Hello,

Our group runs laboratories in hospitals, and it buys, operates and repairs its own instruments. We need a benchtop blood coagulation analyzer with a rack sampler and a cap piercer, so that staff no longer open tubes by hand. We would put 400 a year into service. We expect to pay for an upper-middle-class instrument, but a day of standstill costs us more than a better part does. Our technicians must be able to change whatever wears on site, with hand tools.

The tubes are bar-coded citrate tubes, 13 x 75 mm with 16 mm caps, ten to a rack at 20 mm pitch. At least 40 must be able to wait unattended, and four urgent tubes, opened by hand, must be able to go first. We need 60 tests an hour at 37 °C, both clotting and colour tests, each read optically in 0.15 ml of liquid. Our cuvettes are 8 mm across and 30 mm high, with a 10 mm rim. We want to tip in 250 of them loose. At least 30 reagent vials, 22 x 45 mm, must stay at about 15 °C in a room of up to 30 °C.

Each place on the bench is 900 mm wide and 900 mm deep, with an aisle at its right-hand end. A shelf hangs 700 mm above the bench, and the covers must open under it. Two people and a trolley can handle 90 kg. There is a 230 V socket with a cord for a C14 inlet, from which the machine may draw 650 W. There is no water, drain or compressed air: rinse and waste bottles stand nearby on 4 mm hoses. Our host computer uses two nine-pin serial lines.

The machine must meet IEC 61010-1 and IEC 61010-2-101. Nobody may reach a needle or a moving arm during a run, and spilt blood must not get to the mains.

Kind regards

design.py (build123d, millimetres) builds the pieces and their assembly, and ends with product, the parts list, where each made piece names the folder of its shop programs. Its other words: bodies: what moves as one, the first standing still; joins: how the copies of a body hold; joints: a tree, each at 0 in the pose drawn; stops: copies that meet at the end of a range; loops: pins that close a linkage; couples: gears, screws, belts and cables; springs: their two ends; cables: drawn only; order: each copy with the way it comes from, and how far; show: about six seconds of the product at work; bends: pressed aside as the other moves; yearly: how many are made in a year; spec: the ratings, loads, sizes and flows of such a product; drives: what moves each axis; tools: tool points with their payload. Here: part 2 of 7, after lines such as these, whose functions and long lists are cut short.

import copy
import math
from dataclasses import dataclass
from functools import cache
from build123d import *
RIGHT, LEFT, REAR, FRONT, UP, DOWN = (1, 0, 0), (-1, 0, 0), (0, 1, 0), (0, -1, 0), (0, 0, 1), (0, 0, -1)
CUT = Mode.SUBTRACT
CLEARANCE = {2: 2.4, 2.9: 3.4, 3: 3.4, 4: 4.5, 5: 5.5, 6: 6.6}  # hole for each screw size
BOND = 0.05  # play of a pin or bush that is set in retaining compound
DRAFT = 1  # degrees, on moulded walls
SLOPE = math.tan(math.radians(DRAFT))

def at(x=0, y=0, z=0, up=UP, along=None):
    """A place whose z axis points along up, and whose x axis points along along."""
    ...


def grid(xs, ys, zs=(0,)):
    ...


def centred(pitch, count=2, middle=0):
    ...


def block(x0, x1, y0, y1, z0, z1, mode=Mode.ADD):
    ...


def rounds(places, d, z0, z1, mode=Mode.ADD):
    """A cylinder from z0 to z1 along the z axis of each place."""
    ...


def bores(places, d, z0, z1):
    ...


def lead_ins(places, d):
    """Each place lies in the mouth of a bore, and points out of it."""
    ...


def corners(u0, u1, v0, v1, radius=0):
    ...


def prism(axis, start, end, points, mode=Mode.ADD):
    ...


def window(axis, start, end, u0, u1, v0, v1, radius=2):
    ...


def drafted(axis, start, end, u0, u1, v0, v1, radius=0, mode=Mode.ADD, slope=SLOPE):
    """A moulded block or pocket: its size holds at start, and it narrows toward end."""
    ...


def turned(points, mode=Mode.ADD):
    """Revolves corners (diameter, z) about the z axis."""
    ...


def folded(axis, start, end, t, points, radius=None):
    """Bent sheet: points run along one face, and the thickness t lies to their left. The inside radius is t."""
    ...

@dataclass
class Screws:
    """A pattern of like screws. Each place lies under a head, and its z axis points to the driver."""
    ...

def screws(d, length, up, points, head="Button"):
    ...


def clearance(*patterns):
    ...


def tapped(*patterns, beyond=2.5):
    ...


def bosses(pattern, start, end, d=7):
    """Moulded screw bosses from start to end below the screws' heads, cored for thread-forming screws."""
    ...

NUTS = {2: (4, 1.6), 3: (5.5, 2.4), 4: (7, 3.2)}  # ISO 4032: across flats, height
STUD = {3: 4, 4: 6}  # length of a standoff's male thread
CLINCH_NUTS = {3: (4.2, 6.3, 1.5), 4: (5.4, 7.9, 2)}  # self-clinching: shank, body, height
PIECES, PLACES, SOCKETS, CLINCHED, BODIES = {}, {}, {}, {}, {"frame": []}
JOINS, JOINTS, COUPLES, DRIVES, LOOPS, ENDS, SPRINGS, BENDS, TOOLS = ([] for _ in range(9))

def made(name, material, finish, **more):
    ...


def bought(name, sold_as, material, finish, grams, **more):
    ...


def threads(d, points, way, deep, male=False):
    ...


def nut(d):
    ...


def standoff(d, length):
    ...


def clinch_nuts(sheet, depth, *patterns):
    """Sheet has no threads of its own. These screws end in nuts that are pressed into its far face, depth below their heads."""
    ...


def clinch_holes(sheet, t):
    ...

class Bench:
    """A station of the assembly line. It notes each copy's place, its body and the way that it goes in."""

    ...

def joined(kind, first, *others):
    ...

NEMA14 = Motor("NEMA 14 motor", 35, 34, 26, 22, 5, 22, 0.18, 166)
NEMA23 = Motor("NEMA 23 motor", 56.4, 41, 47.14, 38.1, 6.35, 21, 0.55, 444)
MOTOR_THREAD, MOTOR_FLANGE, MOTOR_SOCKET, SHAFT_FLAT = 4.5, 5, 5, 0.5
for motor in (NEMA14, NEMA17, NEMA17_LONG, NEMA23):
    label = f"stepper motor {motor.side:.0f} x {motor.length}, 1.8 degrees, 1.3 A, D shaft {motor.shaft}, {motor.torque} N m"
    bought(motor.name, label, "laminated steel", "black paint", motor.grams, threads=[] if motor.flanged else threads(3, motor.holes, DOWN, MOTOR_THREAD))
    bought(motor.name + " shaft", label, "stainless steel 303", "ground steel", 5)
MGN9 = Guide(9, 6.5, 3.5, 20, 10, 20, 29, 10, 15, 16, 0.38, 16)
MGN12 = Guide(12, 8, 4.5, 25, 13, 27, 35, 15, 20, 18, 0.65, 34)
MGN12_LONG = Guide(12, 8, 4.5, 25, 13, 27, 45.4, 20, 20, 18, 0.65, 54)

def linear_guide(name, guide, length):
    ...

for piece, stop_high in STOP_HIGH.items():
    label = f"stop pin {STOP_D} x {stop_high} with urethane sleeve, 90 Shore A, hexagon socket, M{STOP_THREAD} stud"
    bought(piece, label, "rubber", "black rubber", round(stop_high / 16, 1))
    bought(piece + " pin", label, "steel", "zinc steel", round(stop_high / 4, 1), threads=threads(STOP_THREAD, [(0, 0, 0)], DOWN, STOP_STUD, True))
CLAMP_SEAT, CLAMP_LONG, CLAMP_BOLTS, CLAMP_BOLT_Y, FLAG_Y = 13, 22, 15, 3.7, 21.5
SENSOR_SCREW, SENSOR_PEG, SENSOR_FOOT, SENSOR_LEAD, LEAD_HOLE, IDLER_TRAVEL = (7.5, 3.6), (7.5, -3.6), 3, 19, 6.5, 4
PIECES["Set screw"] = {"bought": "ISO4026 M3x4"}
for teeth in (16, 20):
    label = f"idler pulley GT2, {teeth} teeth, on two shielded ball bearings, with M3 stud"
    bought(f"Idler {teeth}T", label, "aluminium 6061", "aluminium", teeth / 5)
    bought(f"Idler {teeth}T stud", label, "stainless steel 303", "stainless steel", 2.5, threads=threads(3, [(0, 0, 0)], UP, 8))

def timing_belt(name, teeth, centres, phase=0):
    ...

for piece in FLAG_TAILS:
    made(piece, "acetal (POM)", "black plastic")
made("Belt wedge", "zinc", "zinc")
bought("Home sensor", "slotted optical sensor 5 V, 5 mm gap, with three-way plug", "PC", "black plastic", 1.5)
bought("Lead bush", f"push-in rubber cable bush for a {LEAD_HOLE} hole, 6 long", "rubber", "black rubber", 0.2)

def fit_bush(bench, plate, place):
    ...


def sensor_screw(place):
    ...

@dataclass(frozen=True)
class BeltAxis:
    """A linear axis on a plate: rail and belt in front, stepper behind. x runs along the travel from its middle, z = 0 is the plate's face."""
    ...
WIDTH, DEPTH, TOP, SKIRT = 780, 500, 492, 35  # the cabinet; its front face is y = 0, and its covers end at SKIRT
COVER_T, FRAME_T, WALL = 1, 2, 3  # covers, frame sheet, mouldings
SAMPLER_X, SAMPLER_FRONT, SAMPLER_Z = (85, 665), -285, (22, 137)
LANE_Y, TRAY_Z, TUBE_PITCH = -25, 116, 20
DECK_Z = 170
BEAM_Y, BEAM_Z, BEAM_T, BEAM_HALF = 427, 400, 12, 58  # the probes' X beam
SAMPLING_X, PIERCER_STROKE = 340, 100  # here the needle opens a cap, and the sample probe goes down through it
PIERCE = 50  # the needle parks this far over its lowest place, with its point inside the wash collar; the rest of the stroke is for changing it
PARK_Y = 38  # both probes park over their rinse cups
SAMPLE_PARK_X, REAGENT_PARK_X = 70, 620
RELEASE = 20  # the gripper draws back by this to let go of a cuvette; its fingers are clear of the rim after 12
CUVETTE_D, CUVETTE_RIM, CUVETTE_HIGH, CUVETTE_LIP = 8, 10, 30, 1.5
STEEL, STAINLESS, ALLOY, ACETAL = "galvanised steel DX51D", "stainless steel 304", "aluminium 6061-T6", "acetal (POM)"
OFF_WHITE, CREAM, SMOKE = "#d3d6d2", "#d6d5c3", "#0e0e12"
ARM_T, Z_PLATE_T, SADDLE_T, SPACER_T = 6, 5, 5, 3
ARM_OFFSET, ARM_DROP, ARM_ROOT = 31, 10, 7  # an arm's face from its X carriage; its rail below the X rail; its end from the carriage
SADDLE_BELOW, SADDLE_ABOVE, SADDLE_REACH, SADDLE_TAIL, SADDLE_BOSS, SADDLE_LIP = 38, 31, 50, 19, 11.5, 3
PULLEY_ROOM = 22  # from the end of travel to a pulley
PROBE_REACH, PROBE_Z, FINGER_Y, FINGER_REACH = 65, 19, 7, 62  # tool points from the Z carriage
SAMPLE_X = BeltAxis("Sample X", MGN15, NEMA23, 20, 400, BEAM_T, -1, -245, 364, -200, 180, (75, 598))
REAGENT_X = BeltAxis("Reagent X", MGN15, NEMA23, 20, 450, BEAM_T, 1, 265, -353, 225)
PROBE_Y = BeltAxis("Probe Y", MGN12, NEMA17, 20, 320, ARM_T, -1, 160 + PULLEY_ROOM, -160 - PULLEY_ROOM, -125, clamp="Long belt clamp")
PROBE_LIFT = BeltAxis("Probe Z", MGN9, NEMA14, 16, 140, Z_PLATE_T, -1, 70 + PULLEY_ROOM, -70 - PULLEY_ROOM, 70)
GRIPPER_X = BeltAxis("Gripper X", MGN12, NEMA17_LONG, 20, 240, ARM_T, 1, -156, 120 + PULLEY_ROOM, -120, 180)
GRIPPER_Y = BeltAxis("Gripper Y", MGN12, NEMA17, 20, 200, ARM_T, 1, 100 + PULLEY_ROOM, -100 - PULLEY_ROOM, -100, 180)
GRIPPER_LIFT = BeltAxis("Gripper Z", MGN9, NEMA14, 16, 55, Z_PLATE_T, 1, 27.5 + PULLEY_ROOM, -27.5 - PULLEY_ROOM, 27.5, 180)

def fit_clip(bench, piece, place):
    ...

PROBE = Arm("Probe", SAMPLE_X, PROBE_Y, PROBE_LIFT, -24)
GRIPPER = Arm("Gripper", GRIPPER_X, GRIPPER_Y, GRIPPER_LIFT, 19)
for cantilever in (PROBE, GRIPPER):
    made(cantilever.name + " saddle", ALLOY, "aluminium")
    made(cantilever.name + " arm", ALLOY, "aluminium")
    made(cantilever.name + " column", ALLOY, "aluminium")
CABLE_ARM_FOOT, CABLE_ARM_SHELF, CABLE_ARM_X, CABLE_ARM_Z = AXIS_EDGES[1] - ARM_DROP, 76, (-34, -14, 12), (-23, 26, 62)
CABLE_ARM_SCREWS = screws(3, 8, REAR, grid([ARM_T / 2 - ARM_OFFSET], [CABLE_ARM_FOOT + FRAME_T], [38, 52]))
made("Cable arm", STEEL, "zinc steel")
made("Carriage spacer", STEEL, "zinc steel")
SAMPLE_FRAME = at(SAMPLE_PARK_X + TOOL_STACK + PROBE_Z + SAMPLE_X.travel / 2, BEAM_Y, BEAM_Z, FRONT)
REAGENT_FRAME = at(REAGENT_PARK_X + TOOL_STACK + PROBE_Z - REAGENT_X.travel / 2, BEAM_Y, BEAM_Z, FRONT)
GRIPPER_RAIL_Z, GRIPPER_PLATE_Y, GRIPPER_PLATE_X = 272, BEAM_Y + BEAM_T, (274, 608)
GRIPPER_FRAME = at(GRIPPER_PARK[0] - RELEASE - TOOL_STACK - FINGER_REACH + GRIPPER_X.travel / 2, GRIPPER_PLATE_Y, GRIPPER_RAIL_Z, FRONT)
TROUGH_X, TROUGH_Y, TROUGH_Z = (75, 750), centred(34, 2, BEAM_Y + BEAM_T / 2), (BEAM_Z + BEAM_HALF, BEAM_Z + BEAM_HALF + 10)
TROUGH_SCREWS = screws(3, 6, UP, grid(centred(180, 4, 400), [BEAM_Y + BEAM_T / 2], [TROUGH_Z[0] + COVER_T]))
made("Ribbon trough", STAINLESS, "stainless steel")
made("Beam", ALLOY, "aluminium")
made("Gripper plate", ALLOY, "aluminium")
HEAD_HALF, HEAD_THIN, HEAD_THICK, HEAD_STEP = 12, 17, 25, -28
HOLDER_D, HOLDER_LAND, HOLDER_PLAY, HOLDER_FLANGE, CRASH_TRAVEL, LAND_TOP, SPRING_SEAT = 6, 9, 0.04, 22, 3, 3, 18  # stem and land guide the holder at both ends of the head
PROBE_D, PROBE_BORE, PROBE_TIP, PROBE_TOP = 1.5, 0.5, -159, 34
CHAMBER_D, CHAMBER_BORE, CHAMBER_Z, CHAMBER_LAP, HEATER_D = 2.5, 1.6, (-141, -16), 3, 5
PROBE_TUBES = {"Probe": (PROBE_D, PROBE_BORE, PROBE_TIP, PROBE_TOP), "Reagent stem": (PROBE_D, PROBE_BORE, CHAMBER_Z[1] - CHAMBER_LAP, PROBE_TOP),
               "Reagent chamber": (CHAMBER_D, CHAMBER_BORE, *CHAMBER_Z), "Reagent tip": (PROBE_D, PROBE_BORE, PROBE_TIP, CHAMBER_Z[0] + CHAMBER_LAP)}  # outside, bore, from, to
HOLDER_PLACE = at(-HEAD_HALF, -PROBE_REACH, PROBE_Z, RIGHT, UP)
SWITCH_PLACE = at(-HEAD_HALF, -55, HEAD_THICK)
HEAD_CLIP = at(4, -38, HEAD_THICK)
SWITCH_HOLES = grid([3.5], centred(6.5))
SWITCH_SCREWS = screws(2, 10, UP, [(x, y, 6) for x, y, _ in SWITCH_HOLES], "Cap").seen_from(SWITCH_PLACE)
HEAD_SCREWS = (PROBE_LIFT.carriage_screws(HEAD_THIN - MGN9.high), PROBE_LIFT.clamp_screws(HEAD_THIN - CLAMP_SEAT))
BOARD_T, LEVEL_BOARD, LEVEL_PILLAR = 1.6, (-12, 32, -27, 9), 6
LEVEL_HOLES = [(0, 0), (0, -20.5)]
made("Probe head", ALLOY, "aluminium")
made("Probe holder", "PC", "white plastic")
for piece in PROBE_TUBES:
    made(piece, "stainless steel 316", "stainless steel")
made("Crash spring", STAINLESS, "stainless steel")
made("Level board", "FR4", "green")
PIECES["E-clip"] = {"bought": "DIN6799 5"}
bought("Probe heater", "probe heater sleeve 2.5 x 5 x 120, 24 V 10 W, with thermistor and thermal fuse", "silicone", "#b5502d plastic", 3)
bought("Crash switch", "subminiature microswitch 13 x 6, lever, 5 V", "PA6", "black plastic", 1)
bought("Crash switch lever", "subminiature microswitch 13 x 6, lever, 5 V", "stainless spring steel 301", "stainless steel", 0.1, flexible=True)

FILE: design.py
def make_probe_head():
    with BuildPart() as head:
        prism("z", CLAMP_SEAT, HEAD_THICK, corners(-HEAD_HALF, HEAD_HALF, -PROBE_REACH - 7, HEAD_HALF, 2))
        block(-HEAD_HALF, HEAD_HALF, HEAD_STEP, HEAD_HALF, HEAD_THIN, HEAD_THICK, CUT)
        prism("z", MGN9.high - 2, CLAMP_SEAT, corners(-HEAD_HALF, HEAD_HALF, -HEAD_HALF, HEAD_HALF, 2))
        block(-HEAD_HALF, HEAD_HALF, -HEAD_HALF, MGN9.wide / 2, MGN9.high - 2, MGN9.high, CUT)  # seat on the carriage, with a lip for its ground side
        clearance(*HEAD_SCREWS)
        bores(LEVEL_HOLES, 3, MGN9.high, HEAD_THIN)
        tapped(SWITCH_SCREWS, beyond=9)
        bores([HOLDER_PLACE], HOLDER_D, 0, 2 * HEAD_HALF)
        bores([HOLDER_PLACE], HOLDER_LAND, 0, SPRING_SEAT)
        lead_ins([HOLDER_PLACE * at(up=DOWN)], HOLDER_LAND)
    return head.part


CLIP_GROOVE, CLIP_T = 5, 0.7  # DIN 6799 5


def make_probe_holder():
    stem, land, groove, low = HOLDER_D - HOLDER_PLAY, HOLDER_LAND - HOLDER_PLAY, 2 * HEAD_HALF, -CRASH_TRAVEL
    with BuildPart() as holder:
        turned([(PROBE_D + 0.05, -16), (7, -16), (8, -15.5), (8, low - 3), (HOLDER_FLANGE, low - 3), (HOLDER_FLANGE, low), (land, low), (land, LAND_TOP), (stem, LAND_TOP), (stem, groove),
                (CLIP_GROOVE, groove), (CLIP_GROOVE, groove + 0.8), (stem, groove + 0.8), (stem, 27.5), (stem - 1, 28), (2.8, 28), (2.8, -2), (PROBE_D + 0.05, -2.4)])
    return holder.part


def make_probe(name):
    d, bore, low, high = PROBE_TUBES[name]
    with BuildPart() as tube:
        rounds([at()], d, low, high)
        bores([at()], bore, low, high)
    return tube.part


SPRING_D, SPRING_WIRE, SPRING_FITTED, SPRING_FREE = 8, 0.6, SPRING_SEAT - LAND_TOP, 20


def make_crash_spring():
    with BuildPart() as spring:
        rounds([at()], SPRING_D, 0, SPRING_FITTED)
        bores([at()], SPRING_D - 2 * SPRING_WIRE, 0, SPRING_FITTED)
    return spring.part


@cache
def make_e_clip():
    with BuildPart() as clip:
        rounds([at()], 11, 0, CLIP_T)
        bores([at()], CLIP_GROOVE, 0, CLIP_T)
        prism("z", 0, CLIP_T, [(0, 2.05), (6, 2.6), (6, -2.6), (0, -2.05)], CUT)
    return clip.part


def make_probe_heater():
    bore, low, high = CHAMBER_D + BOND, CHAMBER_Z[0] + 4, CHAMBER_Z[1] - 1
    with BuildPart() as sleeve:
        turned([(bore, low), (HEATER_D - 1.5, low), (HEATER_D, low + 4), (HEATER_D, high), (bore, high)])
    return sleeve.part


def make_crash_switch():
    with BuildPart() as switch:
        block(0, 6.5, -6.4, 6.4, 0, 6)
        bores(SWITCH_HOLES, 2.1, 0, 6)
        for y in centred(5, 3):
            block(6.5, 10, y - 0.2, y + 0.2, 2.5, 3.5)
    return switch.part


def make_crash_switch_lever():
    with BuildPart() as lever:
        prism("z", 1, 5, [(0, 6), (0, 5), (-2.6, -11), (-2.8, -11), (-0.2, 5.1), (-0.2, 6)])
    return lever.part


def bare_board(edges, holes):
    with BuildPart() as board:
        prism("z", 0, BOARD_T, corners(*edges, 2))
        bores(holes, 3.2, 0, BOARD_T)
    return board.part


def make_level_board():
    return bare_board(LEVEL_BOARD, LEVEL_HOLES)


def fit_board(bench, name, holes, pillar):
    """A circuit board on its standoffs."""
    bench.put(name, at(0, 0, pillar), travel=30)
    bench.drive(screws(3, 6, UP, [(x, y, pillar + BOARD_T) for x, y in holes]))


def fit_probe(head, joint):
    body = joint + " probe"
    block_name = head.put("Probe head")
    head.drive(*HEAD_SCREWS)
    head.put_all(standoff(3, LEVEL_PILLAR), [(x, y, HEAD_THIN) for x, y in LEVEL_HOLES], travel=30)
    fit_board(head.within(at(0, 0, HEAD_THIN)), "Level board", LEVEL_HOLES, LEVEL_PILLAR)
    lever = head.put_unit(SWITCH_PLACE, "Crash switch", "Crash switch lever")[1]
    head.drive(SWITCH_SCREWS)
    fit_clip(head, block_name, HEAD_CLIP)
    seat = head.within(HOLDER_PLACE)
    pipette = seat.aside(body + " unit", body)
    holder = pipette.put("Probe holder")
    if joint == "reagent":
        tubes = pipette.aside("reagent tubes")
        chamber, stem, probe = tubes.put("Reagent chamber"), tubes.put("Reagent stem", travel=20), tubes.put("Reagent tip", way=DOWN, travel=20)
        joined("weld", chamber, stem, probe)  # by laser, all round
        pipette.take(tubes, DOWN, travel=60)
        joined("glue", chamber, pipette.put("Probe heater", way=DOWN, travel=160))
    else:
        stem = probe = pipette.put("Probe", way=DOWN, travel=200)
    joined("glue", stem, holder)
    spring = seat.put("Crash spring", at(0, 0, LAND_TOP), DOWN, travel=30)
    seat.take(pipette, DOWN, travel=60)
    clip = seat.put("E-clip", at(0, 0, 2 * HEAD_HALF), LEFT, body, travel=12)
    joined("snap", clip, holder)
    seat.joint(joint + " crash", "slide", body, (0, 0, 2 * HEAD_HALF), UP, range=[0, CRASH_TRAVEL])
    ENDS.extend([{"joint": joint + " crash", "at": 0, "between": [clip, block_name]}, {"joint": joint + " crash", "at": CRASH_TRAVEL, "between": [holder, block_name]}])
    SPRINGS.append({"copy": spring, "from": [head.body, seat.point(0, 0, SPRING_SEAT)], "to": [body, seat.point(0, 0, LAND_TOP)]})
    BENDS.append([lever, holder])
    TOOLS.append({"on": probe, "at": seat.point(0, 0, PROBE_TIP), "payload_kg": 0.001})


# The gripper, on its Z carriage: x points up. Its fingers slide sideways on to a cuvette, under the rim.
# Its body hangs on three rubber mounts, so that the mixing motor swings it, and the cuvette, in a circle of about 0.3 radius.
BRACKET_FOOT, BODY_Z, BODY_HALF, BODY_T, FINGER_X, FINGER_T, FINGER_ROOT, FINGER_SET = -28.5, (20, 47.5), 14, 7, (-50, -44), 0.5, 6, 2
MOUNT_D, MOUNT_HIGH, MOUNT_STUD, MOUNT_SOCKET, SHAKER_D, SHAKER_LONG, SHAKER_SEAT = 8, 8, 5, 3.5, 10, 16, 6
BODY_TOP = BRACKET_FOOT - MOUNT_HIGH
GRIPPER_SCREWS = (GRIPPER_LIFT.carriage_screws(SPACER_T + FRAME_T), GRIPPER_LIFT.clamp_screws(FRAME_T))
MOUNT_PLACES = [at(BODY_TOP, FINGER_Y + dy, z, RIGHT) for dy, z in ((-9.5, 24.5), (9.5, 24.5), (0, 43))]
BODY_SCREWS = Screws("Button", 3, 5, [place * Pos(0, 0, MOUNT_HIGH + FRAME_T) for place in MOUNT_PLACES])
FINGER_HOLES = (24, 31)
FINGER_SCREWS = screws(2, 16, REAR, grid([sum(FINGER_X) / 2], [FINGER_Y + FINGER_ROOT + FINGER_T], FINGER_HOLES), "Cap")
SHAKER_PLACE = at(BODY_TOP - SHAKER_SEAT, FINGER_Y, 31.5, RIGHT)
BRACKET_CLIP = at(-16, -5, CLAMP_SEAT + FRAME_T, UP, REAR)
CUVETTE_PLACE = at(FINGER_X[1] + 2.5 - CUVETTE_HIGH, FINGER_Y, FINGER_REACH, RIGHT)
made("Gripper bracket", STEEL, "zinc steel")
made("Gripper body", ALLOY, "aluminium")
made("Gripper finger", "stainless spring steel 301", "stainless steel", flexible=True)
RUBBER_MOUNT = "rubber buffer 8 x 8, 45 Shore A, M3 stud and M3 socket"
bought("Mount stud", RUBBER_MOUNT, "steel", "zinc steel", 0.6, threads=threads(3, [(0, 0, 0)], DOWN, MOUNT_STUD, True))
bought("Mount rubber", RUBBER_MOUNT, "rubber", "black rubber", 0.3, flexible=True)
bought("Mount socket", RUBBER_MOUNT, "steel", "zinc steel", 0.6, threads=threads(3, [(0, 0, MOUNT_HIGH)], DOWN, MOUNT_SOCKET))
bought("Mixing motor", "vibration motor 10 x 16, 5 V, 10000 rpm, unbalance 4 g mm, closed case", "steel", "nickel", 6)
bought("Cuvette", "reaction cuvette 8 x 30 with rim", "PS", "clear", 0.6, prop=True)


def make_gripper_bracket():
    with BuildPart() as bracket:
        folded("y", -12, 26, FRAME_T, [(BRACKET_FOOT, BODY_Z[1] + 0.5), (BRACKET_FOOT, CLAMP_SEAT), (HEAD_HALF, CLAMP_SEAT)])
        clearance(*GRIPPER_SCREWS, BODY_SCREWS)
        bores([SHAKER_PLACE], SHAKER_D + 3, 0, SHAKER_LONG + 1)
    return bracket.part


def make_gripper_body():
    with BuildPart() as body:
        block(BODY_TOP - BODY_T, BODY_TOP, FINGER_Y - BODY_HALF, FINGER_Y + BODY_HALF, *BODY_Z)
        block(FINGER_X[0] - 0.5, BODY_TOP - BODY_T, FINGER_Y - FINGER_ROOT, FINGER_Y + FINGER_ROOT, BODY_Z[0], 35)
        bores(MOUNT_PLACES, 3, -BODY_T, 0)
        clearance(FINGER_SCREWS)
        bores([SHAKER_PLACE], SHAKER_D + 0.1, 0, SHAKER_SEAT)
    return body.part


def make_mount_stud():
    with BuildPart() as stud:
        turned([(0, -MOUNT_STUD), (3, -MOUNT_STUD), (3, 0), (MOUNT_D, 0), (MOUNT_D, 1), (0, 1)])
    return stud.part


def make_mount_rubber():
    with BuildPart() as rubber:
        turned([(0, 1), (MOUNT_D, 1), (MOUNT_D, MOUNT_HIGH - 1), (4.5, MOUNT_HIGH - 1), (4.5, 4), (0, 4)])
    return rubber.part


def make_mount_socket():
    floor = MOUNT_HIGH - MOUNT_SOCKET
    with BuildPart() as socket:
        turned([(0, 4), (4.5, 4), (4.5, MOUNT_HIGH - 1), (MOUNT_D, MOUNT_HIGH - 1), (MOUNT_D, MOUNT_HIGH), (3, MOUNT_HIGH), (3, floor), (0, floor)])
    return socket.part


def make_gripper_finger():
    """Along x, with the cuvette's axis at the origin. Its vee is drawn 0.2 into the cuvette, and its first bend is made FINGER_SET further, so that it presses."""
    vee = CUVETTE_D / 2 / math.cos(math.radians(25)) - 0.2
    waist = vee - 4.5 * math.tan(math.radians(25))
    half = (FINGER_X[1] - FINGER_X[0]) / 2
    with BuildPart() as finger:
        folded("z", -half, half, FINGER_T, [(BODY_Z[0] - FINGER_REACH, FINGER_ROOT), (-13, FINGER_ROOT), (-4.5, waist), (0, vee), (4.5, waist), (9, 4.5)], 4 * FINGER_T)
        bores([at(z - FINGER_REACH, FINGER_ROOT, 0, REAR) for z in FINGER_HOLES], CLEARANCE[2], 0, FINGER_T)
    return finger.part


@cache
def make_cuvette():
    with BuildPart() as cuvette:
        lip = CUVETTE_HIGH - CUVETTE_LIP
        turned([(0, 0), (CUVETTE_D, 0, 1.5), (CUVETTE_D, lip), (CUVETTE_RIM, lip), (CUVETTE_RIM, CUVETTE_HIGH), (6.4, CUVETTE_HIGH), (6.4, 1), (0, 1)])
    return cuvette.part


def fit_gripper(head, joint):
    hand = head.aside("gripper hand")
    body = hand.put("Gripper body")
    joined("glue", body, hand.put("Mixing motor", SHAKER_PLACE, RIGHT, travel=30))
    fingers = [hand.put("Gripper finger", at(sum(FINGER_X) / 2, FINGER_Y, FINGER_REACH, (side, 0, 0), UP), (0, -side, 0), travel=20) for side in (1, -1)]
    hand.drive(FINGER_SCREWS)
    hand.put_all(nut(2), [p * at(0, 0, -2 * (FINGER_ROOT + FINGER_T), DOWN) for p in FINGER_SCREWS.places], FRONT, travel=20)
    for place in MOUNT_PLACES:
        hand.put_unit(place, "Mount stud", "Mount rubber", "Mount socket", way=RIGHT, travel=20)
    bracket = hand.put("Gripper bracket", way=RIGHT)
    hand.drive(BODY_SCREWS)
    fit_clip(hand, bracket, BRACKET_CLIP)
    head.put("Carriage spacer")
    head.take(hand)
    head.drive(*GRIPPER_SCREWS)
    cuvette = head.put("Cuvette", CUVETTE_PLACE, RIGHT, "cuvette", travel=40)
    grip = sum(FINGER_X) / 2, FINGER_Y, FINGER_REACH
    head.joint("cuvette", "slide", "cuvette", grip, UP, range=[0, RELEASE], comes_out=True, holds_by=[fingers[0], cuvette])  # it stays in its well while the fingers draw back
    BENDS.extend([finger, cuvette] for finger in fingers)
    TOOLS.append({"on": body, "at": head.point(*grip), "payload_kg": 0.003})


# Every loop of ribbon is clipped at both ends. The sample arm's ribbons cross the reagent arm's lane to the right of its loop, and the gripper's roll above the light guide.
BEAM_CLIPS = {"sample": (720, TROUGH_Y[0] + 8, RIGHT), "reagent": (225, TROUGH_Y[1] - 8, LEFT)}  # x, y, the way to the far end of the travel
RISERS = {"sample": 591, "reagent": 194}  # x, where the metering lines come up behind the beam
SHELF_CLIP_X = 3  # on the cable arm
GRIPPER_CLIP = (585, 218)  # x, z
SADDLE_CLIP = at(ARM_OFFSET - ARM_T - SADDLE_BOSS / 2, -SADDLE_BELOW, MGN12.high + SADDLE_REACH / 2, FRONT, UP)
bought("Ribbon clip", "self-adhesive clip for flat cable, 10 wide", "PA6", "white plastic", 0.3)


@cache
def make_ribbon_clip():
    with BuildPart() as clip:
        prism("x", -5, 5, [(5, 0), (5, 1), (-5, 1), (-5, 4), (4.5, 4), (5, 3.2), (5.4, 5), (-6, 5), (-6, 0)])
    return clip.part


def gantry():
    """The beam with both probe arms."""
    bench = Bench("gantry")
    beam = bench.put("Beam")
    left, right = -SAMPLE_X.travel / 2, REAGENT_X.travel / 2
    apart = (REAGENT_FRAME.position - SAMPLE_FRAME.position).X
    SAMPLE_X.lay_rail(bench.within(SAMPLE_FRAME), [(left, "sample x slide"), (right + apart, "reagent x slide")])
    sample = SAMPLE_X.fit(bench.within(SAMPLE_FRAME), beam, "sample x", left, (0, SAMPLE_X.travel), 400, True)
    reagent = REAGENT_X.fit(bench.within(REAGENT_FRAME), beam, "reagent x", right, (-REAGENT_X.travel, 0), 400, True)
    trough = bench.put("Ribbon trough")
    bench.drive(TROUGH_SCREWS)
    y = PARK_Y + PROBE_REACH - (SAMPLE_FRAME * PROBE.y_frame).position.Y
    PROBE.fit(sample, SAMPLE_X, "sample", y, (LANE_Y - PARK_Y, LANE_Y - PARK_Y + 300), (-140, 0), (400, 200), fit_probe, after={"sample x": SAMPLING_X - SAMPLE_PARK_X, "piercer": -PIERCE})
    PROBE.fit(reagent, REAGENT_X, "reagent", y, (PROBE_Y.travel / 2 - y - 280, PROBE_Y.travel / 2 - y), (-140, 0), (400, 200), fit_probe)
    for carriage, (x, y, way) in zip((sample, reagent), BEAM_CLIPS.values()):
        fit_clip(bench, trough, at(x, y, TROUGH_Z[0] + COVER_T, UP, way))
        bracket = carriage.put("Cable arm", way=REAR)
        carriage.drive(CABLE_ARM_SCREWS)
        fit_clip(carriage, bracket, at(SHELF_CLIP_X, CABLE_ARM_SHELF + FRAME_T, BEAM_Y - y, REAR))
    return bench


def gripper_stage():
    bench = Bench("gripper stage")
    plate = bench.put("Gripper plate")
    fit_clip(bench, plate, at(GRIPPER_CLIP[0], GRIPPER_PLATE_Y, GRIPPER_CLIP[1], FRONT))
    carriage = GRIPPER_X.fit(bench.within(GRIPPER_FRAME), plate, "gripper x", RELEASE - GRIPPER_X.travel / 2, (-RELEASE, GRIPPER_X.travel - RELEASE), 300)
    saddle = GRIPPER.fit(carriage, GRIPPER_X, "gripper", -GRIPPER_Y.travel / 2, (0, GRIPPER_Y.travel), (-GRIPPER_LIFT.travel, 0), (300, 150), fit_gripper)
    fit_clip(carriage, saddle, SADDLE_CLIP)
    return bench


# ---------------------------------------------------------------- the rack sampler
SAMPLER_MIDDLE = sum(SAMPLER_X) / 2
LEFT_TRAY, RIGHT_TRAY, TRAY_FRONT = (99, 304), (440, 644), -170
LANE_EDGES, LANE_END, LEFT_TRAY_REAR = (LANE_Y - 14, LANE_Y + 13), 650, -8
CENTRE_X, CENTRE_LOW, CENTRE_T = (307, 437), 80, 2.5  # the cream cover
HOOD_X, HOOD_FRONT, HOOD_HIGH = (320, 425), -87, 116  # the dark sampling cover
FEED_IN, SHIFT, FEED_OUT, RACK_PLAY = 125, 343, 28, 0.5
SHIFT_PARK = RIGHT_TRAY[1] + 1.5  # the shift finger's face waits behind the line of the tray's wall
RACK_LONG, RACK_WIDE, RACK_HIGH, RACK_X, RACK_Y = 202, 25, 61, sum(RIGHT_TRAY) / 2, LANE_Y - FEED_IN
SAMPLER_FLOOR, DRIVE_Z, TRAY_T, TRAY_X = 12, 60, 2, (94, 656)
FINGER_TOP, FINGER_WIDE, PUSHER_SPAN, PUSHER_REACH, SHIFT_REACH = 130, 8, 120, 77, 32
# The lane's floor is closed, so that nothing drips on the shift rail. The shift finger comes up behind the tray, and reaches in under the lane's rear wall
TRAY_REAR, SHIFT_WEB, SHIFT_PADDLE, SHIFT_WAY = -5, -1.5, (TRAY_Z + 2, TRAY_Z + 2 + FINGER_WIDE), (SHIFT_PARK - SHIFT - 4, LANE_END)
REAR_GAP = 2  # under the left tray's rear wall

FEED_IN_AXIS = BeltAxis("Feed-in", MGN12, NEMA14, 20, FEED_IN, FRAME_T, 1, FEED_IN / 2 + 25, -FEED_IN / 2 - PULLEY_ROOM, -FEED_IN / 2, 180)
SHIFT_AXIS = BeltAxis("Shift", MGN12, NEMA14, 20, SHIFT, FRAME_T, -1, -SHIFT / 2 - 26, SHIFT / 2 + PULLEY_ROOM, SHIFT / 2)
FEED_OUT_AXIS = BeltAxis("Feed-out", MGN12, NEMA14, 20, FEED_OUT, FRAME_T, 1, -FEED_OUT / 2 - 25, FEED_OUT / 2 + PULLEY_ROOM, FEED_OUT / 2, 180)
FEED_IN_FRAME = at(RACK_X, RACK_Y - RACK_WIDE / 2 - RACK_PLAY - PUSHER_REACH + FEED_IN / 2, DRIVE_Z, UP, REAR)
SHIFT_FRAME = at(SHIFT_PARK - SHIFT_REACH - SHIFT / 2, LANE_Y, DRIVE_Z)
FEED_OUT_X = sum(LEFT_TRAY) / 2
FEED_OUT_FRAME = at(FEED_OUT_X, LANE_Y + RACK_WIDE / 2 + RACK_PLAY + FRAME_T - PUSHER_REACH - FEED_OUT / 2, DRIVE_Z, UP, REAR)
RACK_DRIVES = ((FEED_IN_AXIS, FEED_IN_FRAME), (SHIFT_AXIS, SHIFT_FRAME), (FEED_OUT_AXIS, FEED_OUT_FRAME))

FOOT_WEB, SHELL_GAP = 6, 0.5
SAMPLER_FEET = grid(centred(452, 2, SAMPLER_MIDDLE), [-250, -40])
DRIVE_PLATE_SCREWS = screws(4, 6, DOWN, grid(centred(536, 2, SAMPLER_MIDDLE), [-240, -40], [SAMPLER_FLOOR]))
TRAY_SCREWS = [screws(4, 6, way, grid([x], [-160, -30], [49])) for way, x in zip((LEFT, RIGHT), TRAY_X)]
# A post in front of the shift belt props the tray against the needle's force. It passes freely through the drive plate
TRAY_POST, TRAY_PILLAR = (SAMPLING_X, -72, SAMPLER_FLOOR + FRAME_T), TRAY_Z - TRAY_T - SAMPLER_FLOOR - FRAME_T
TRAY_POST_SCREW = screws(4, 8, UP, [(*TRAY_POST[:2], TRAY_Z)])
SHELL_SCREWS = [screws(4, 8, way, grid([x], [-230, -90], [32])) for way, x in ((LEFT, SAMPLER_X[0] + 0.1), (RIGHT, SAMPLER_X[1] - 0.1))]
DOCK_SCREWS = screws(4, 6, FRONT, grid(centred(220, 3, SAMPLER_MIDDLE), [6], [25]))
HOOD_SCREWS = screws(2.9, 16, UP, grid(centred(28, 2, sum(HOOD_X) / 2), [-62], [SAMPLER_Z[1] + WALL + FRAME_T]), "Tapping")
# The reader stands upright, so that it scans along a tube, and looks round a mirror: over 82 of path its 40 degrees take in 60 of label
READER_PLACE = at(HOOD_X[0] + 9, -62, 164.5, REAR, UP)
MIRROR_PLACE, MIRROR = at(405, -62, SAMPLER_Z[1] + WALL, UP, (-1, 1, 0)), (2, 18, 46)
READER_SCREWS = screws(3, 6, FRONT, grid(centred(28), [-FRAME_T], [0])).seen_from(READER_PLACE)
READER_LEAD, SAMPLER_LEAD = (356, -78), (-45, 80)  # holes for cables: (x, y) down from the reader, (y, z) in the right side
# A rail in the right tray fits a slot near one end of a rack: a rack that is turned round can't be set down
KEY_X, KEY_Y, KEY_HIGH, KEY_SLOT = 80, (TRAY_FRONT + 4, LANE_EDGES[0] - 3), 16, 6
TRAY_RAIL_SCREWS = screws(4, 6, RIGHT, grid([TRAY_X[1]], [-150, -70], [TRAY_Z - 17]))
# Four sensors look up through the tray: a rack has reached the lane, it has reached the lane's left end, the left tray is full, a rack stands under the needle
SENSOR_THREAD, SENSOR_GAP = 8, 6.5  # the gap lies between a reflective sensor's shoulder and its sheet; a nut locks it there
LANE_SENSOR_Y = LANE_Y + 9
RACK_SENSORS = [at(x, y, TRAY_Z - TRAY_T - SENSOR_GAP, DOWN) for x, y in ((RACK_X - KEY_X, LANE_SENSOR_Y), (FEED_OUT_X - KEY_X, LANE_SENSOR_Y), (FEED_OUT_X - KEY_X, TRAY_FRONT + 8.5), (SAMPLING_X, LANE_SENSOR_Y))]


def sensor_nuts(sheet, places):
    clinch_nuts(sheet, 0, Screws("Button", 4, SENSOR_THREAD, [place * at(0, 0, -SENSOR_GAP, DOWN) for place in places]))


def fit_sensors(bench, name, places):
    for place in places:
        bench.within(place).put(nut(4), at(0, 0, CLINCH_NUTS[4][2] - SENSOR_GAP), travel=10)
        bench.within(place).put(name, travel=20)


@cache
def make_reflective_sensor():
    with BuildPart() as sensor:
        turned([(0, -SENSOR_THREAD), (4, -SENSOR_THREAD), (4, 0), (7, 0), (7, 3), (5, 3), (5, 14), (0, 14)])
    return sensor.part


def foot_screws(points, z):
    return screws(4, 10, DOWN, [(x, y, z - FOOT_WEB) for x, y, _ in points])


def make_foot(d, high):
    with BuildPart() as foot:
        turned([(4.5, 0), (d, 0), (d - 4, -high, 2), (10, -high), (10, -FOOT_WEB), (4.5, -FOOT_WEB)])
    return foot.part


made("Sampler base", STEEL, f"{OFF_WHITE} paint")
made("Drive plate", STEEL, "zinc steel")
made("Tray", STAINLESS, "stainless steel")
made("Tray rail", STAINLESS, "stainless steel")
made("Rack pusher", STAINLESS, "stainless steel")
made("Shift finger", STAINLESS, "stainless steel")
made("Reader bracket", STEEL, "zinc steel")
made("Sampler shell", "ABS", f"{OFF_WHITE} plastic")
made("Centre cover", "ABS", f"{CREAM} plastic")
made("Sampling cover", "ABS", "#22242a plastic")

made("Rack", "PP", "#d9cdb4 plastic")
bought("Sampler foot", f"rubber foot 25 x {SAMPLER_FLOOR} with steel washer", "rubber", "black rubber", 6)
bought("Barcode reader", "fixed barcode reader 5 V, 40 degree field, 40 x 24 x 22", "ABS", "black plastic", 40, threads=threads(3, grid(centred(28), [0], [0]), REAR, 6))
bought("Mirror", "front-surface mirror 18 x 46 x 2", "glass", "chrome", 4)
for sensor_name in ("Rack sensor", "Cap sensor", "Cuvette sensor", "Index sensor"):
    bought(sensor_name, "reflective optical sensor M4, 5 V", "brass", "nickel", 3, threads=threads(4, [(0, 0, 0)], DOWN, SENSOR_THREAD, True))
bought("Sample tube", "citrate blood tube 13 x 75", "PET", "#e3dde6 plastic", 7, prop=True)
bought("Tube cap", "citrate blood tube 13 x 75", "rubber", "#4db8e6 plastic", 2, prop=True)
clinch_nuts("Sampler base", WALL + SHELL_GAP - 0.1 + FRAME_T, *SHELL_SCREWS)
clinch_nuts("Sampler base", FOOT_WEB + FRAME_T, foot_screws(SAMPLER_FEET, SAMPLER_FLOOR))
clinch_nuts("Sampler base", FRAME_T, screws(4, STUD[4], UP, [TRAY_POST]))
clinch_nuts("Drive plate", 2 * FRAME_T, DRIVE_PLATE_SCREWS, *TRAY_SCREWS)
clinch_nuts("Tray rail", 2 * TRAY_T, TRAY_RAIL_SCREWS)
sensor_nuts("Tray", RACK_SENSORS)
for rack_axis, rack_frame in RACK_DRIVES:
    clinch_nuts("Drive plate", MGN12.rail_high - MGN12.sink + FRAME_T, rack_axis.rail_screws.seen_from(rack_frame))
    clinch_nuts("Drive plate", FRAME_T, rack_axis.stops.seen_from(rack_frame))
    clinch_nuts("Drive plate", SENSOR_FOOT + FRAME_T, sensor_screw(rack_frame * rack_axis.sensor_place))


def make_sampler_base():
    x0, x1, y0, y1 = SAMPLER_X[0] + WALL + SHELL_GAP, SAMPLER_X[1] - WALL - SHELL_GAP, SAMPLER_FRONT + WALL + 1, 8
    with BuildPart() as base:
        folded("y", y0 + 8, -10, FRAME_T, [(x0, 42), (x0, SAMPLER_FLOOR), (x1, SAMPLER_FLOOR), (x1, 42)])
        folded("x", x0 + 8, x1 - 8, FRAME_T, [(y0, 42), (y0, SAMPLER_FLOOR), (y1, SAMPLER_FLOOR), (y1, SKIRT - 2)])
        clinch_holes("Sampler base", FRAME_T)
        bores([at(p.position.X, y0, p.position.Z, REAR) for p in DOCK_SCREWS.places], 9, 0, FRAME_T)  # for the driver
        clearance(DRIVE_PLATE_SCREWS, DOCK_SCREWS)
    return base.part


def make_drive_plate():
    x0, x1, low = TRAY_X[0] + TRAY_T, TRAY_X[1] - TRAY_T, SAMPLER_FLOOR + FRAME_T
    with BuildPart() as plate:
        folded("y", -272, -8, FRAME_T, [(x1 - 19, low), (x1, low), (x1, DRIVE_Z), (x0, DRIVE_Z), (x0, low), (x0 + 19, low)])
        for axis, frame in RACK_DRIVES:
            axis.seats(frame)
        window("z", DRIVE_Z - FRAME_T, DRIVE_Z, 290, 450, -230, -90, 10)  # way for the cables
        bores([TRAY_POST], 12, 0, TRAY_PILLAR)
        clinch_holes("Drive plate", FRAME_T)
    return plate.part


def make_tray():
    with BuildPart() as tray:
        folded("y", TRAY_FRONT - 12, TRAY_REAR - 6, TRAY_T, [(TRAY_X[1], 43), (TRAY_X[1], TRAY_Z), (TRAY_X[0], TRAY_Z), (TRAY_X[0], 43)])
        folded("x", TRAY_X[0] + 6, TRAY_X[1] - 6, TRAY_T, [(TRAY_REAR - 6, TRAY_Z), (TRAY_FRONT - 18, TRAY_Z), (TRAY_FRONT - 18, TRAY_Z - 14)])
        folded("x", LEFT_TRAY[1] - 26, TRAY_X[1] - 6, TRAY_T, [(TRAY_REAR, TRAY_Z - 14), (TRAY_REAR, TRAY_Z), (TRAY_REAR - 6, TRAY_Z)])  # a drip edge, behind the drive plate
        block(TRAY_X[0] + 6, LEFT_TRAY[1] - 30, TRAY_REAR - 6, TRAY_REAR, TRAY_Z - TRAY_T, TRAY_Z)
        ways = [(x, RACK_Y - 17, LANE_Y - 11) for x in centred(PUSHER_SPAN, 2, RACK_X)] + [(x, LANE_Y - 17, 0) for x in centred(PUSHER_SPAN, 2, FEED_OUT_X)]
        for x, y0, y1 in ways:
            window("z", TRAY_Z - TRAY_T, TRAY_Z, x - 5, x + 5, y0, y1, 1)
        bores([READER_LEAD], LEAD_HOLE, TRAY_Z - TRAY_T, TRAY_Z)
        bores([at(TRAY_X[1], *SAMPLER_LEAD, RIGHT)], 16, -TRAY_T, 0)
        window("z", TRAY_Z - TRAY_T, TRAY_Z, *centred(TRAY_T + 0.8, 2, RACK_X + KEY_X), KEY_Y[0] - 1, KEY_Y[1] + 1, 0.5)
        clinch_holes("Tray", TRAY_T)
        clearance(*TRAY_SCREWS, TRAY_RAIL_SCREWS, TRAY_POST_SCREW)
    return tray.part


def make_tray_rail():
    blade, side, web = RACK_X + KEY_X + TRAY_T / 2, TRAY_X[1] - TRAY_T, TRAY_Z - 6
    with BuildPart() as rail:
        folded("y", *KEY_Y, TRAY_T, [(side, web - 18), (side, web), (blade, web), (blade, TRAY_Z + KEY_HIGH)])
        clinch_holes("Tray rail", TRAY_T)
    return rail.part


def make_rack_pusher():
    seat, level, top = MGN12.high, TRAY_Z - DRIVE_Z - 18, FINGER_TOP - DRIVE_Z
    with BuildPart() as pusher:
        folded("y", -16, 29, FRAME_T, [(-14, seat), (16, seat), (16, level), (40, level)])
        prism("z", level, level + FRAME_T, [(40, -16), (52, -64), (68, -64), (68, 64), (52, 64), (40, 29)])
        for y in centred(PUSHER_SPAN):
            folded("y", y - FINGER_WIDE / 2, y + FINGER_WIDE / 2, FRAME_T, [(68, level), (PUSHER_REACH, level), (PUSHER_REACH, top)])
        clearance(FEED_IN_AXIS.carriage_screws(FRAME_T), FEED_IN_AXIS.clamp_screws(FRAME_T))
    return pusher.part


def make_shift_finger():
    seat, back, (low, high) = MGN12.high, SHIFT_WEB - LANE_Y, (z - DRIVE_Z for z in SHIFT_PADDLE)
    x, root = SHIFT_REACH + FRAME_T, SHIFT_REACH - 4
    with BuildPart() as finger:
        prism("z", seat, seat + FRAME_T, [(-14, -29, 2), (14, -29, 2), (14, 16), (-14, 16)])
        folded("x", -14, 14, FRAME_T, [(16, seat), (back, seat), (back, seat + 8)])
        prism("y", back - FRAME_T, back, [(-14, seat + 8), (14, seat + 8), (root, low - 10), (root, high), (10, high, 2)])
        folded("z", low, high, FRAME_T, [(x, -FINGER_WIDE / 2), (x, back), (root, back)])
        clearance(SHIFT_AXIS.carriage_screws(FRAME_T), SHIFT_AXIS.clamp_screws(FRAME_T))
    return finger.part


@cache
def sampler_skin(inset):
    """The sampler's outer body, or the body that lies inset under it; the inner ones run out at the rear."""
    with BuildPart() as skin:
        drafted("z", SAMPLER_Z[0], SAMPLER_Z[1] - inset, SAMPLER_X[0] + inset, SAMPLER_X[1] - inset, SAMPLER_FRONT + inset, 5 if inset else -0.5)
        fillet(skin.edges().filter_by(lambda e: e.center().Z > SAMPLER_Z[0] + 1 and e.center().Y < -20), 7 - inset)
    return skin.part


def centre_field(grow):
    """What the centre cover takes up, seen from the front."""
    lean = SLOPE * (SAMPLER_Z[1] + 5 - CENTRE_LOW)
    x0, x1 = CENTRE_X[0] - grow, CENTRE_X[1] + grow
    with BuildPart() as field:
        prism("y", SAMPLER_FRONT - 5, LANE_EDGES[0] - WALL + grow, [(x0 + lean, CENTRE_LOW - grow, 10 + grow), (x1 - lean, CENTRE_LOW - grow, 10 + grow), (x1, SAMPLER_Z[1] + 5), (x0, SAMPLER_Z[1] + 5)])
    return field.part


def tray_well(grow):
    """Both trays and the lane between them, with draft."""
    (a, b), (c, d), (near, far) = LEFT_TRAY, RIGHT_TRAY, LANE_EDGES
    path = [(a, TRAY_FRONT), (b, TRAY_FRONT), (b, near), (c, near), (c, TRAY_FRONT), (d, TRAY_FRONT), (d, near - 4), (LANE_END, near - 4), (LANE_END, far), (b, far), (b, LEFT_TRAY_REAR), (a, LEFT_TRAY_REAR)]
    high = SAMPLER_Z[1] + 1 - TRAY_Z
    with BuildPart() as well:
        for level, spread in ((TRAY_Z, grow * 0.85), (TRAY_Z + high, grow * 0.85 + SLOPE * high * 0.6)):
            with BuildSketch(Plane.XY.offset(level)):
                Polygon(*path, align=None)
                if spread:
                    offset(amount=spread, kind=Kind.INTERSECTION)
        loft(ruled=True)
    return well.part


@cache
def sampler_body():
    with BuildPart() as body:
        add(sampler_skin(0))
        add(centre_field(0) - sampler_skin(CENTRE_T), mode=CUT)
        add(tray_well(0), mode=CUT)
    return body.part


@cache
def sampler_shell_moulding():
    with BuildPart() as room:
        add(sampler_skin(WALL))
        add(centre_field(WALL) - sampler_skin(CENTRE_T + WALL), mode=CUT)
        add(tray_well(WALL), mode=CUT)
    with BuildPart() as shell:
        add(sampler_body())
        add(room.part, mode=CUT)
        for (x0, x1), y, top in ((SHIFT_WAY, LANE_EDGES[1], SHIFT_PADDLE[1] + 1.5), ((LEFT_TRAY[0], SHIFT_WAY[0] + 1), LEFT_TRAY_REAR, TRAY_Z + REAR_GAP)):
            prism("y", y, 0, [(x0, TRAY_Z), (x1, TRAY_Z), (x1 - 0.3, top), (x0 + 0.3, top)], CUT)
        bosses(HOOD_SCREWS, WALL + FRAME_T + CENTRE_T + 1, 18)
        bores([READER_LEAD], 8, TRAY_Z + 5, SAMPLER_Z[1])
    return shell.part


SPRUE_AT, SPRUE_HOLE = (sum(CENTRE_X) / 2, -160), 8  # the sprue is drilled out, under the centre cover


def make_sampler_shell():
    with BuildPart() as shell:
        add(sampler_shell_moulding())
        bores([p * Pos(0, 0, 1) for pattern in SHELL_SCREWS for p in pattern.places], CLEARANCE[4], -6, 0)
        bores([at(SAMPLER_X[1], *SAMPLER_LEAD, RIGHT)], 9, -6, 0)
        bores([SPRUE_AT], SPRUE_HOLE, SAMPLER_Z[1] - 10, SAMPLER_Z[1])
    return shell.part


def make_centre_cover():
    with BuildPart() as cover:
        add(sampler_skin(0))
        add(centre_field(-0.5), mode=Mode.INTERSECT)
        add(sampler_skin(CENTRE_T), mode=CUT)
        clearance(HOOD_SCREWS)
        bores([READER_LEAD], 8, TRAY_Z + 5, SAMPLER_Z[1])
    return cover.part


HOOD_PLACE = Pos(sum(HOOD_X) / 2, -4, SAMPLER_Z[1]) * Rot(DRAFT, 0, 0)  # tipped by its draft, so that its floor lies flat
HOOD_HALF, HOOD_DEEP = (HOOD_X[1] - HOOD_X[0]) / 2, -4 - HOOD_FRONT


@cache
def hood_skin(inset):
    with BuildPart() as skin:
        drafted("y", 0, inset - HOOD_DEEP, inset - HOOD_HALF, HOOD_HALF - inset, inset, HOOD_HIGH - inset)
        fillet(skin.edges().filter_by(lambda e: e.center().Y < -1), 4 - inset)
    return skin.part


@cache
def sampling_cover_moulding():
    with BuildPart() as hood:
        add(hood_skin(0))
        add(hood_skin(WALL), mode=CUT)
        prism("x", -60, 60, [(0, -1), (0, 72), (-38, 71, 3), (-38, -1)], CUT)  # the racks pass through here
        prism("z", HOOD_HIGH - 8, HOOD_HIGH, [(-48.5, 0), (-47.5, -40, 3), (47.5, -40, 3), (48.5, 0)], CUT)  # for probe and piercer
    return hood.part


def make_sampling_cover():
    down = [HOOD_PLACE.inverse() * p for p in HOOD_SCREWS.places]
    with BuildPart() as hood:
        add(sampling_cover_moulding())
        bores(down, CLEARANCE[2.9], -8, 0)
        bores(down, 7, 90, HOOD_HIGH)  # for the driver
        bores([HOOD_PLACE.inverse() * at(*READER_LEAD, SAMPLER_Z[1])], 8, -1, 5)
    return hood.part


def make_reader_bracket():
    (x, y, z), floor, (thick, wide, high) = READER_PLACE.position, SAMPLER_Z[1] + WALL, MIRROR
    with BuildPart() as tab:
        folded("y", -wide / 2, wide / 2, FRAME_T, [(-thick - FRAME_T, high + 5), (-thick - FRAME_T, 0), (4, 0)])
    near, far = (tuple((MIRROR_PLACE * Pos(4, side * wide / 2)).position)[:2] for side in (1, -1))
    with BuildPart() as bracket:
        folded("y", y - 11, y + 11, FRAME_T, [(x - FRAME_T, z + 20), (x - FRAME_T, floor), (x + 6, floor)])
        prism("z", floor, floor + FRAME_T, [(x + 6, y - 11), (near[0] - 8, y - 11), near, far, (far[0] - 2, y + 11), (x + 6, y + 11)])
        add(MIRROR_PLACE * tab.part)
        clearance(READER_SCREWS, HOOD_SCREWS)
    return bracket.part


def make_mirror():
    thick, wide, high = MIRROR
    with BuildPart() as mirror:
        block(-thick, 0, -wide / 2, wide / 2, 5, 5 + high)
    return mirror.part


def make_barcode_reader():
    with BuildPart() as reader:
        prism("y", 0, 24, corners(-20, 20, -11, 11, 2))
        window("y", 23, 24, -14, 14, -6, 6)
        bores([at(x, 0, 0, REAR) for x in centred(28)], 3, 0, 6)
    return reader.part


RACK_FLOOR, CELL, RIB_ANGLE, TUBE_SEAT, TUBE_D, TUBE_LONG, CAP_D = 3, (16.5, 18.5), 38, 9, 13, 75, 16
TUBE_PLACES, TUBES = centred(TUBE_PITCH, 10), 9
TUBE_Z = RACK_FLOOR - TUBE_D / 2 + math.sqrt(TUBE_D ** 2 - TUBE_SEAT ** 2) / 2  # its round end sits in the seat


@cache
def rack_key():
    """The slot for the tray's rail, which runs through between two cells."""
    with BuildPart() as key:
        drafted("z", 0, KEY_HIGH + 1, KEY_X - KEY_SLOT / 2, KEY_X + KEY_SLOT / 2, -RACK_WIDE, RACK_WIDE, slope=0.6 * SLOPE)
    return key.part


def make_rack():
    """Four ribs in each cell hold a tube upright."""
    slope = 0.6 * SLOPE
    with BuildPart() as rib:
        drafted("z", RACK_FLOOR, RACK_HIGH, TUBE_D / 2 + 0.05, 11.3, -1.1, 1.1, slope=0.52 * SLOPE)
    with BuildPart() as rack:
        drafted("z", 0, RACK_HIGH, -RACK_LONG / 2, RACK_LONG / 2, -RACK_WIDE / 2, RACK_WIDE / 2, 3, slope=slope)
        for x in TUBE_PLACES:
            drafted("z", RACK_HIGH, RACK_FLOOR, x - CELL[0] / 2, x + CELL[0] / 2, -CELL[1] / 2, CELL[1] / 2, 2.5, CUT, slope)
            prism("y", -RACK_WIDE / 2, 0, [(x - 4.5, 10), (x + 4.5, 10), (x + 5.2, RACK_HIGH), (x - 5.2, RACK_HIGH)], CUT)  # the barcode shows here
        with Locations(*[Pos(x, 0) * Rot(0, 0, angle) for x in TUBE_PLACES for angle in (*centred(2 * RIB_ANGLE), *centred(2 * RIB_ANGLE, 2, 180))]):
            add(rib.part)
        bores(grid(TUBE_PLACES, [0]), TUBE_SEAT, 0, RACK_FLOOR)
        add(rack_key(), mode=CUT)
    return rack.part


@cache
def make_sample_tube():
    with BuildPart() as tube:
        turned([(0, 0), (TUBE_D, 0, TUBE_D / 2 - 0.01), (TUBE_D, TUBE_LONG), (11, TUBE_LONG), (11, 1, 5.4), (0, 1)])
    return tube.part


@cache
def make_tube_cap():
    with BuildPart() as cap:
        turned([(TUBE_D, 64), (CAP_D, 64), (CAP_D, 77), (CAP_D - 1, 79), (CAP_D - 1, 85, 1.5), (7, 85), (6, 80), (0, 80), (0, TUBE_LONG), (TUBE_D, TUBE_LONG)])
    return cap.part


def rack_drives():
    drives = Bench("rack drives")
    plate = drives.put_sheet("Drive plate")
    for axis, frame, joint, x, span, speed, piece in ((FEED_IN_AXIS, FEED_IN_FRAME, "feed in", -FEED_IN / 2, (0, FEED_IN), 30, "Rack pusher"),
                                                      (SHIFT_AXIS, SHIFT_FRAME, "shift", SHIFT / 2, (-SHIFT, 0), 40, "Shift finger"),
                                                      (FEED_OUT_AXIS, FEED_OUT_FRAME, "feed out", FEED_OUT / 2, (-FEED_OUT, 0), 30, "Rack pusher")):
        slide = axis.fit(drives.within(frame), plate, joint, x, span, speed)
        slide.put(piece)
        slide.drive(axis.carriage_screws(FRAME_T), axis.clamp_screws(FRAME_T))
    tray = Bench("tray unit")
    fit_bush(tray, tray.put_sheet("Tray"), at(*READER_LEAD, TRAY_Z))
    fit_sensors(tray, "Rack sensor", RACK_SENSORS)
    tray.put_sheet("Tray rail", DOWN)
    tray.drive(TRAY_RAIL_SCREWS)
    drives.take(tray, None, path=[[0, -26, 0], [0, 0, 120]])
    drives.drive(*TRAY_SCREWS)
    return drives


def sampler_floor():
    bench = Bench("sampler floor")
    bench.put_sheet("Sampler base")
    bench.put_all("Sampler foot", [(x, y, SAMPLER_FLOOR) for x, y, _ in SAMPLER_FEET], DOWN)
    bench.drive(foot_screws(SAMPLER_FEET, SAMPLER_FLOOR))
    bench.put(standoff(4, TRAY_PILLAR), TRAY_POST)
    return bench


def fit_sampling_cover(bench):
    hood, reader = Bench("sampling cover unit"), Bench("reader unit")
    bracket = reader.put("Reader bracket")
    joined("glue", bracket, reader.within(MIRROR_PLACE).put("Mirror", way=RIGHT, travel=10))
    reader.put("Barcode reader", READER_PLACE)
    reader.drive(READER_SCREWS)
    hood.put("Sampling cover", HOOD_PLACE)
    hood.take(reader, None, path=[[0, 0, 3], [0, 120, 0]])
    bench.put("Centre cover", way=None, path=[[0, 0, 10], [0, -260, 0]])
    bench.take(hood, FRONT, travel=200)
    bench.drive(HOOD_SCREWS)


def load_rack(bench):
    rack = bench.aside("loaded rack", "rack").within(at(RACK_X, RACK_Y, TRAY_Z))
    name = rack.put("Rack")
    for x in TUBE_PLACES[:TUBES]:
        joined("rests", rack.put_unit(at(x, 0, TUBE_Z), "Sample tube", "Tube cap")[0], name)
    bench.take(rack)
    bench.within(body="feed in slide").joint("rack", "slide", "rack", (RACK_X, RACK_Y, TRAY_Z), RIGHT, range=[SHIFT_PARK - SHIFT - RACK_X - RACK_LONG / 2, 0], lifts_off=True, holds_by="load", after={"feed in": FEED_IN})


# ---------------------------------------------------------------- the cap piercer
SPINDLE_X, SPINDLE_Y, SPINDLE_D, SPINDLE_LEAD = 402, -26, 8, 6  # Tr8 x 6 (P2): its root is 5.5 and its nut's bore 6, so the nut passes over a 5 journal
PIERCER_PILLAR, PIERCER_T, PIERCER_CAP_T, PIERCER_CENTRES, PIERCER_TEETH, NOSE_X, NOSE_Y = 40, 6, 8, 80, 30, SAMPLING_X - 10, (-38, -13)
PIERCER_Z = DECK_Z + PIERCER_PILLAR
UPRIGHT_X, UPRIGHT_Y, UPRIGHT_Z = (370, 421), -1, (PIERCER_Z + PIERCER_T, 385)
SLIDER_Z, SLIDER_HALF, SLIDER_Y, SLIDER_STEP = 309, 15, (-37, UPRIGHT_Y - MGN12_LONG.high), 378
NEEDLE_D, NEEDLE_BORE, NEEDLE_LONG, NEEDLE_SEAT, NEEDLE_ARM = 3.5, 2.3, 70, 6, 8
HUB_D, HUB_HEAD, HUB_GROOVE, HUB_GUIDE, HUB_WELL, HUB_MOUTH = 12, (24, 16), 11, 1.8, (7, -5.5), 9  # the head: diameter and height; the well: diameter, and where its funnel starts
HUB_FLAT, HUB_JET, HUB_TURN = 11, 0.5, 115  # the nipple points to the rear and left, clear of the probe's way
HUB_PLACE = at(SAMPLING_X, LANE_Y, SLIDER_Z - 6)
HUB_PORT = at(HUB_FLAT, 0, -4.6, RIGHT)
HUB_TURNED = HUB_PLACE * Rot(0, 0, HUB_TURN)
NEEDLE_PLACE = HUB_PLACE * at(0, 0, NEEDLE_SEAT - HUB_HEAD[1] - NEEDLE_LONG, FRONT, UP)
BEARING, BEARING_SEAT, BEARING_SHOULDER = (5, 16, 5), 15.99, 13  # 625: bore, outside, width
BELT_TAKE_UP = 0.5  # the motor is shifted by up to this on its screws, to tension the belt
PIERCER_MOTOR = at(SPINDLE_X, SPINDLE_Y + PIERCER_CENTRES, PIERCER_Z) * Rot(0, 0, 180)
PIERCER_RAIL, PIERCER_RAIL_LONG = at(SPINDLE_X, UPRIGHT_Y, SLIDER_Z, FRONT, UP), 150
VANE_T, VANE_EDGE = 1, UPRIGHT_Y - 5  # the vane keeps the home sensor dark from 1 under the park down to the end of the stroke
PIERCER_SENSOR = at(SLIDER_STEP - VANE_T / 2, UPRIGHT_Y, SLIDER_Z - PIERCE / 2 - 1, FRONT, DOWN)
VANE_SCREWS = screws(3, 6, LEFT, grid([SLIDER_STEP - VANE_T], centred(10, 2, SPINDLE_Y), [SLIDER_Z + 9]))
PIERCER_POST_PITCH = (74, 58)
PIERCER_POSTS = grid(centred(PIERCER_POST_PITCH[0], 2, SPINDLE_X), centred(PIERCER_POST_PITCH[1], 2, SPINDLE_Y + PIERCER_CENTRES), [DECK_Z])
PIERCER_SCREWS = screws(4, 12, UP, [(x, y, UPRIGHT_Z[0]) for x, y, _ in PIERCER_POSTS])
PIERCER_MOTOR_SCREWS = screws(4, 10, DOWN, [(x, y, -MOTOR_FLANGE) for x, y, _ in NEMA23.holes], "Cap").seen_from(PIERCER_MOTOR)
UPRIGHT_SCREWS = [screws(3, length, way, grid([380.5, 417.5], [UPRIGHT_Y + PIERCER_T / 2], [z])) for length, way, z in ((10, DOWN, PIERCER_Z + 2), (16, UP, UPRIGHT_Z[1] + PIERCER_CAP_T))]
UPRIGHT_DOWELS = [[at(x, UPRIGHT_Y + PIERCER_T / 2, z, way) for x in (373.5, 387.5)] for z, way in zip(UPRIGHT_Z, (UP, DOWN))]  # in base and cap: they bring both bearings into line with the rail
PIERCER_RAIL_SCREWS = screws(3, 8, UP, grid([x for x in MGN12_LONG.holes(PIERCER_RAIL_LONG) if abs(x) > MGN12_LONG.long / 2], [0], [MGN12_LONG.rail_high - MGN12_LONG.sink]), "Cap").seen_from(PIERCER_RAIL)
SLIDER_SCREWS = screws(3, 16, UP, MGN12_LONG.bolts(0, 13), "Cap").seen_from(PIERCER_RAIL)
NUT_HOLES = grid([0], centred(16))
PIERCER_NUT = at(SPINDLE_X, SPINDLE_Y, SLIDER_Z + SLIDER_HALF)
PIERCER_NUT_SCREWS = screws(3, 8, UP, [(x, y, 3) for x, y, _ in NUT_HOLES]).seen_from(PIERCER_NUT)
NEEDLE_SET_SCREW = HUB_PLACE * at(-HUB_GROOVE / 2 - 4, 0, NEEDLE_ARM / 2, LEFT)
COLLAR_X, COLLAR_Z, COLLAR_BORE, COLLAR_LIP, JET_D = (NOSE_X + 1, SAMPLING_X + 20), (UPRIGHT_Z[0], UPRIGHT_Z[0] + 20), 6.5, 4.2, 1.2
COLLAR_PORTS = [at(SAMPLING_X, NOSE_Y[1], COLLAR_Z[0] + z, REAR) for z in (5, 15.5)]  # vacuum, rinse
COLLAR_SCREWS = screws(3, 10, DOWN, grid([SAMPLING_X + 14], centred(14, 2, LANE_Y), [PIERCER_Z + 2]))
# The cap guide hangs under the nose. A vee spring pushes each cap against its rear rail, and centres it along the lane.
GUIDE_ENDS, GUIDE_LOW, GUIDE_ROOF, GUIDE_FRONT, GUIDE_LUG, NOSE_HOLE = (SAMPLING_X - 14, SAMPLING_X + 46), 183, PIERCER_Z - 4.5, (LANE_Y - 16.5, LANE_Y - 10.5), 16, 8
CAP_GUIDE_SCREWS = screws(3, 8, DOWN, grid([SAMPLING_X + 23, SAMPLING_X + 39], [LANE_Y], [GUIDE_ROOF + 2]))
VEE_T, VEE_Z, VEE_ANGLE, VEE_HALF, VEE_SET = 0.3, (184, 192), 35, 6, 6
VEE_SCREWS = screws(3, 5, FRONT, grid(centred(8, 2, GUIDE_ENDS[1] - GUIDE_LUG / 2), [GUIDE_FRONT[0] - VEE_T], [sum(VEE_Z) / 2]))
CAP_SENSOR = at(SAMPLING_X, GUIDE_FRONT[0] - NUTS[4][1], 199.5, FRONT)
for piece in ("Piercer base", "Piercer upright", "Piercer cap", "Piercer slider"):
    made(piece, ALLOY, "aluminium")
made("Piercing needle", STAINLESS, "stainless steel")
made("Needle hub", "PC", "white plastic")
made("Wash collar", "PVC", "grey plastic")
made("Piercer vane", STAINLESS, "stainless steel")
made("Cap guide", ACETAL, "black plastic")
made("Vee spring", "stainless spring steel 301", "stainless steel", flexible=True)
linear_guide("Piercer", MGN12_LONG, PIERCER_RAIL_LONG)
timing_belt("Piercer", PIERCER_TEETH, PIERCER_CENTRES)
LEAD_SCREW = "lead screw Tr8 x 6 (P2), three starts, with 5 journals, a plain pulley seat and flanged nut"
bought("Piercer screw", LEAD_SCREW, STAINLESS, "stainless steel", 52)
bought("Piercer nut", LEAD_SCREW, "brass", "brass", 11)
PIECES["Bearing inner ring"] = {"bought": "BEARING 625"}
PIECES["Bearing outer ring"] = {"bought": "BEARING 625"}
PIECES["Flag pin"] = {"bought": "ISO2338 2.5x14"}


def bearing_seat(z, way, thick):
    mouth = at(SPINDLE_X, SPINDLE_Y, z, way)
    bores([mouth], BEARING_SHOULDER, -thick, 0)
    bores([mouth], BEARING_SEAT, -BEARING[2], 0)
    lead_ins([mouth], BEARING_SEAT)
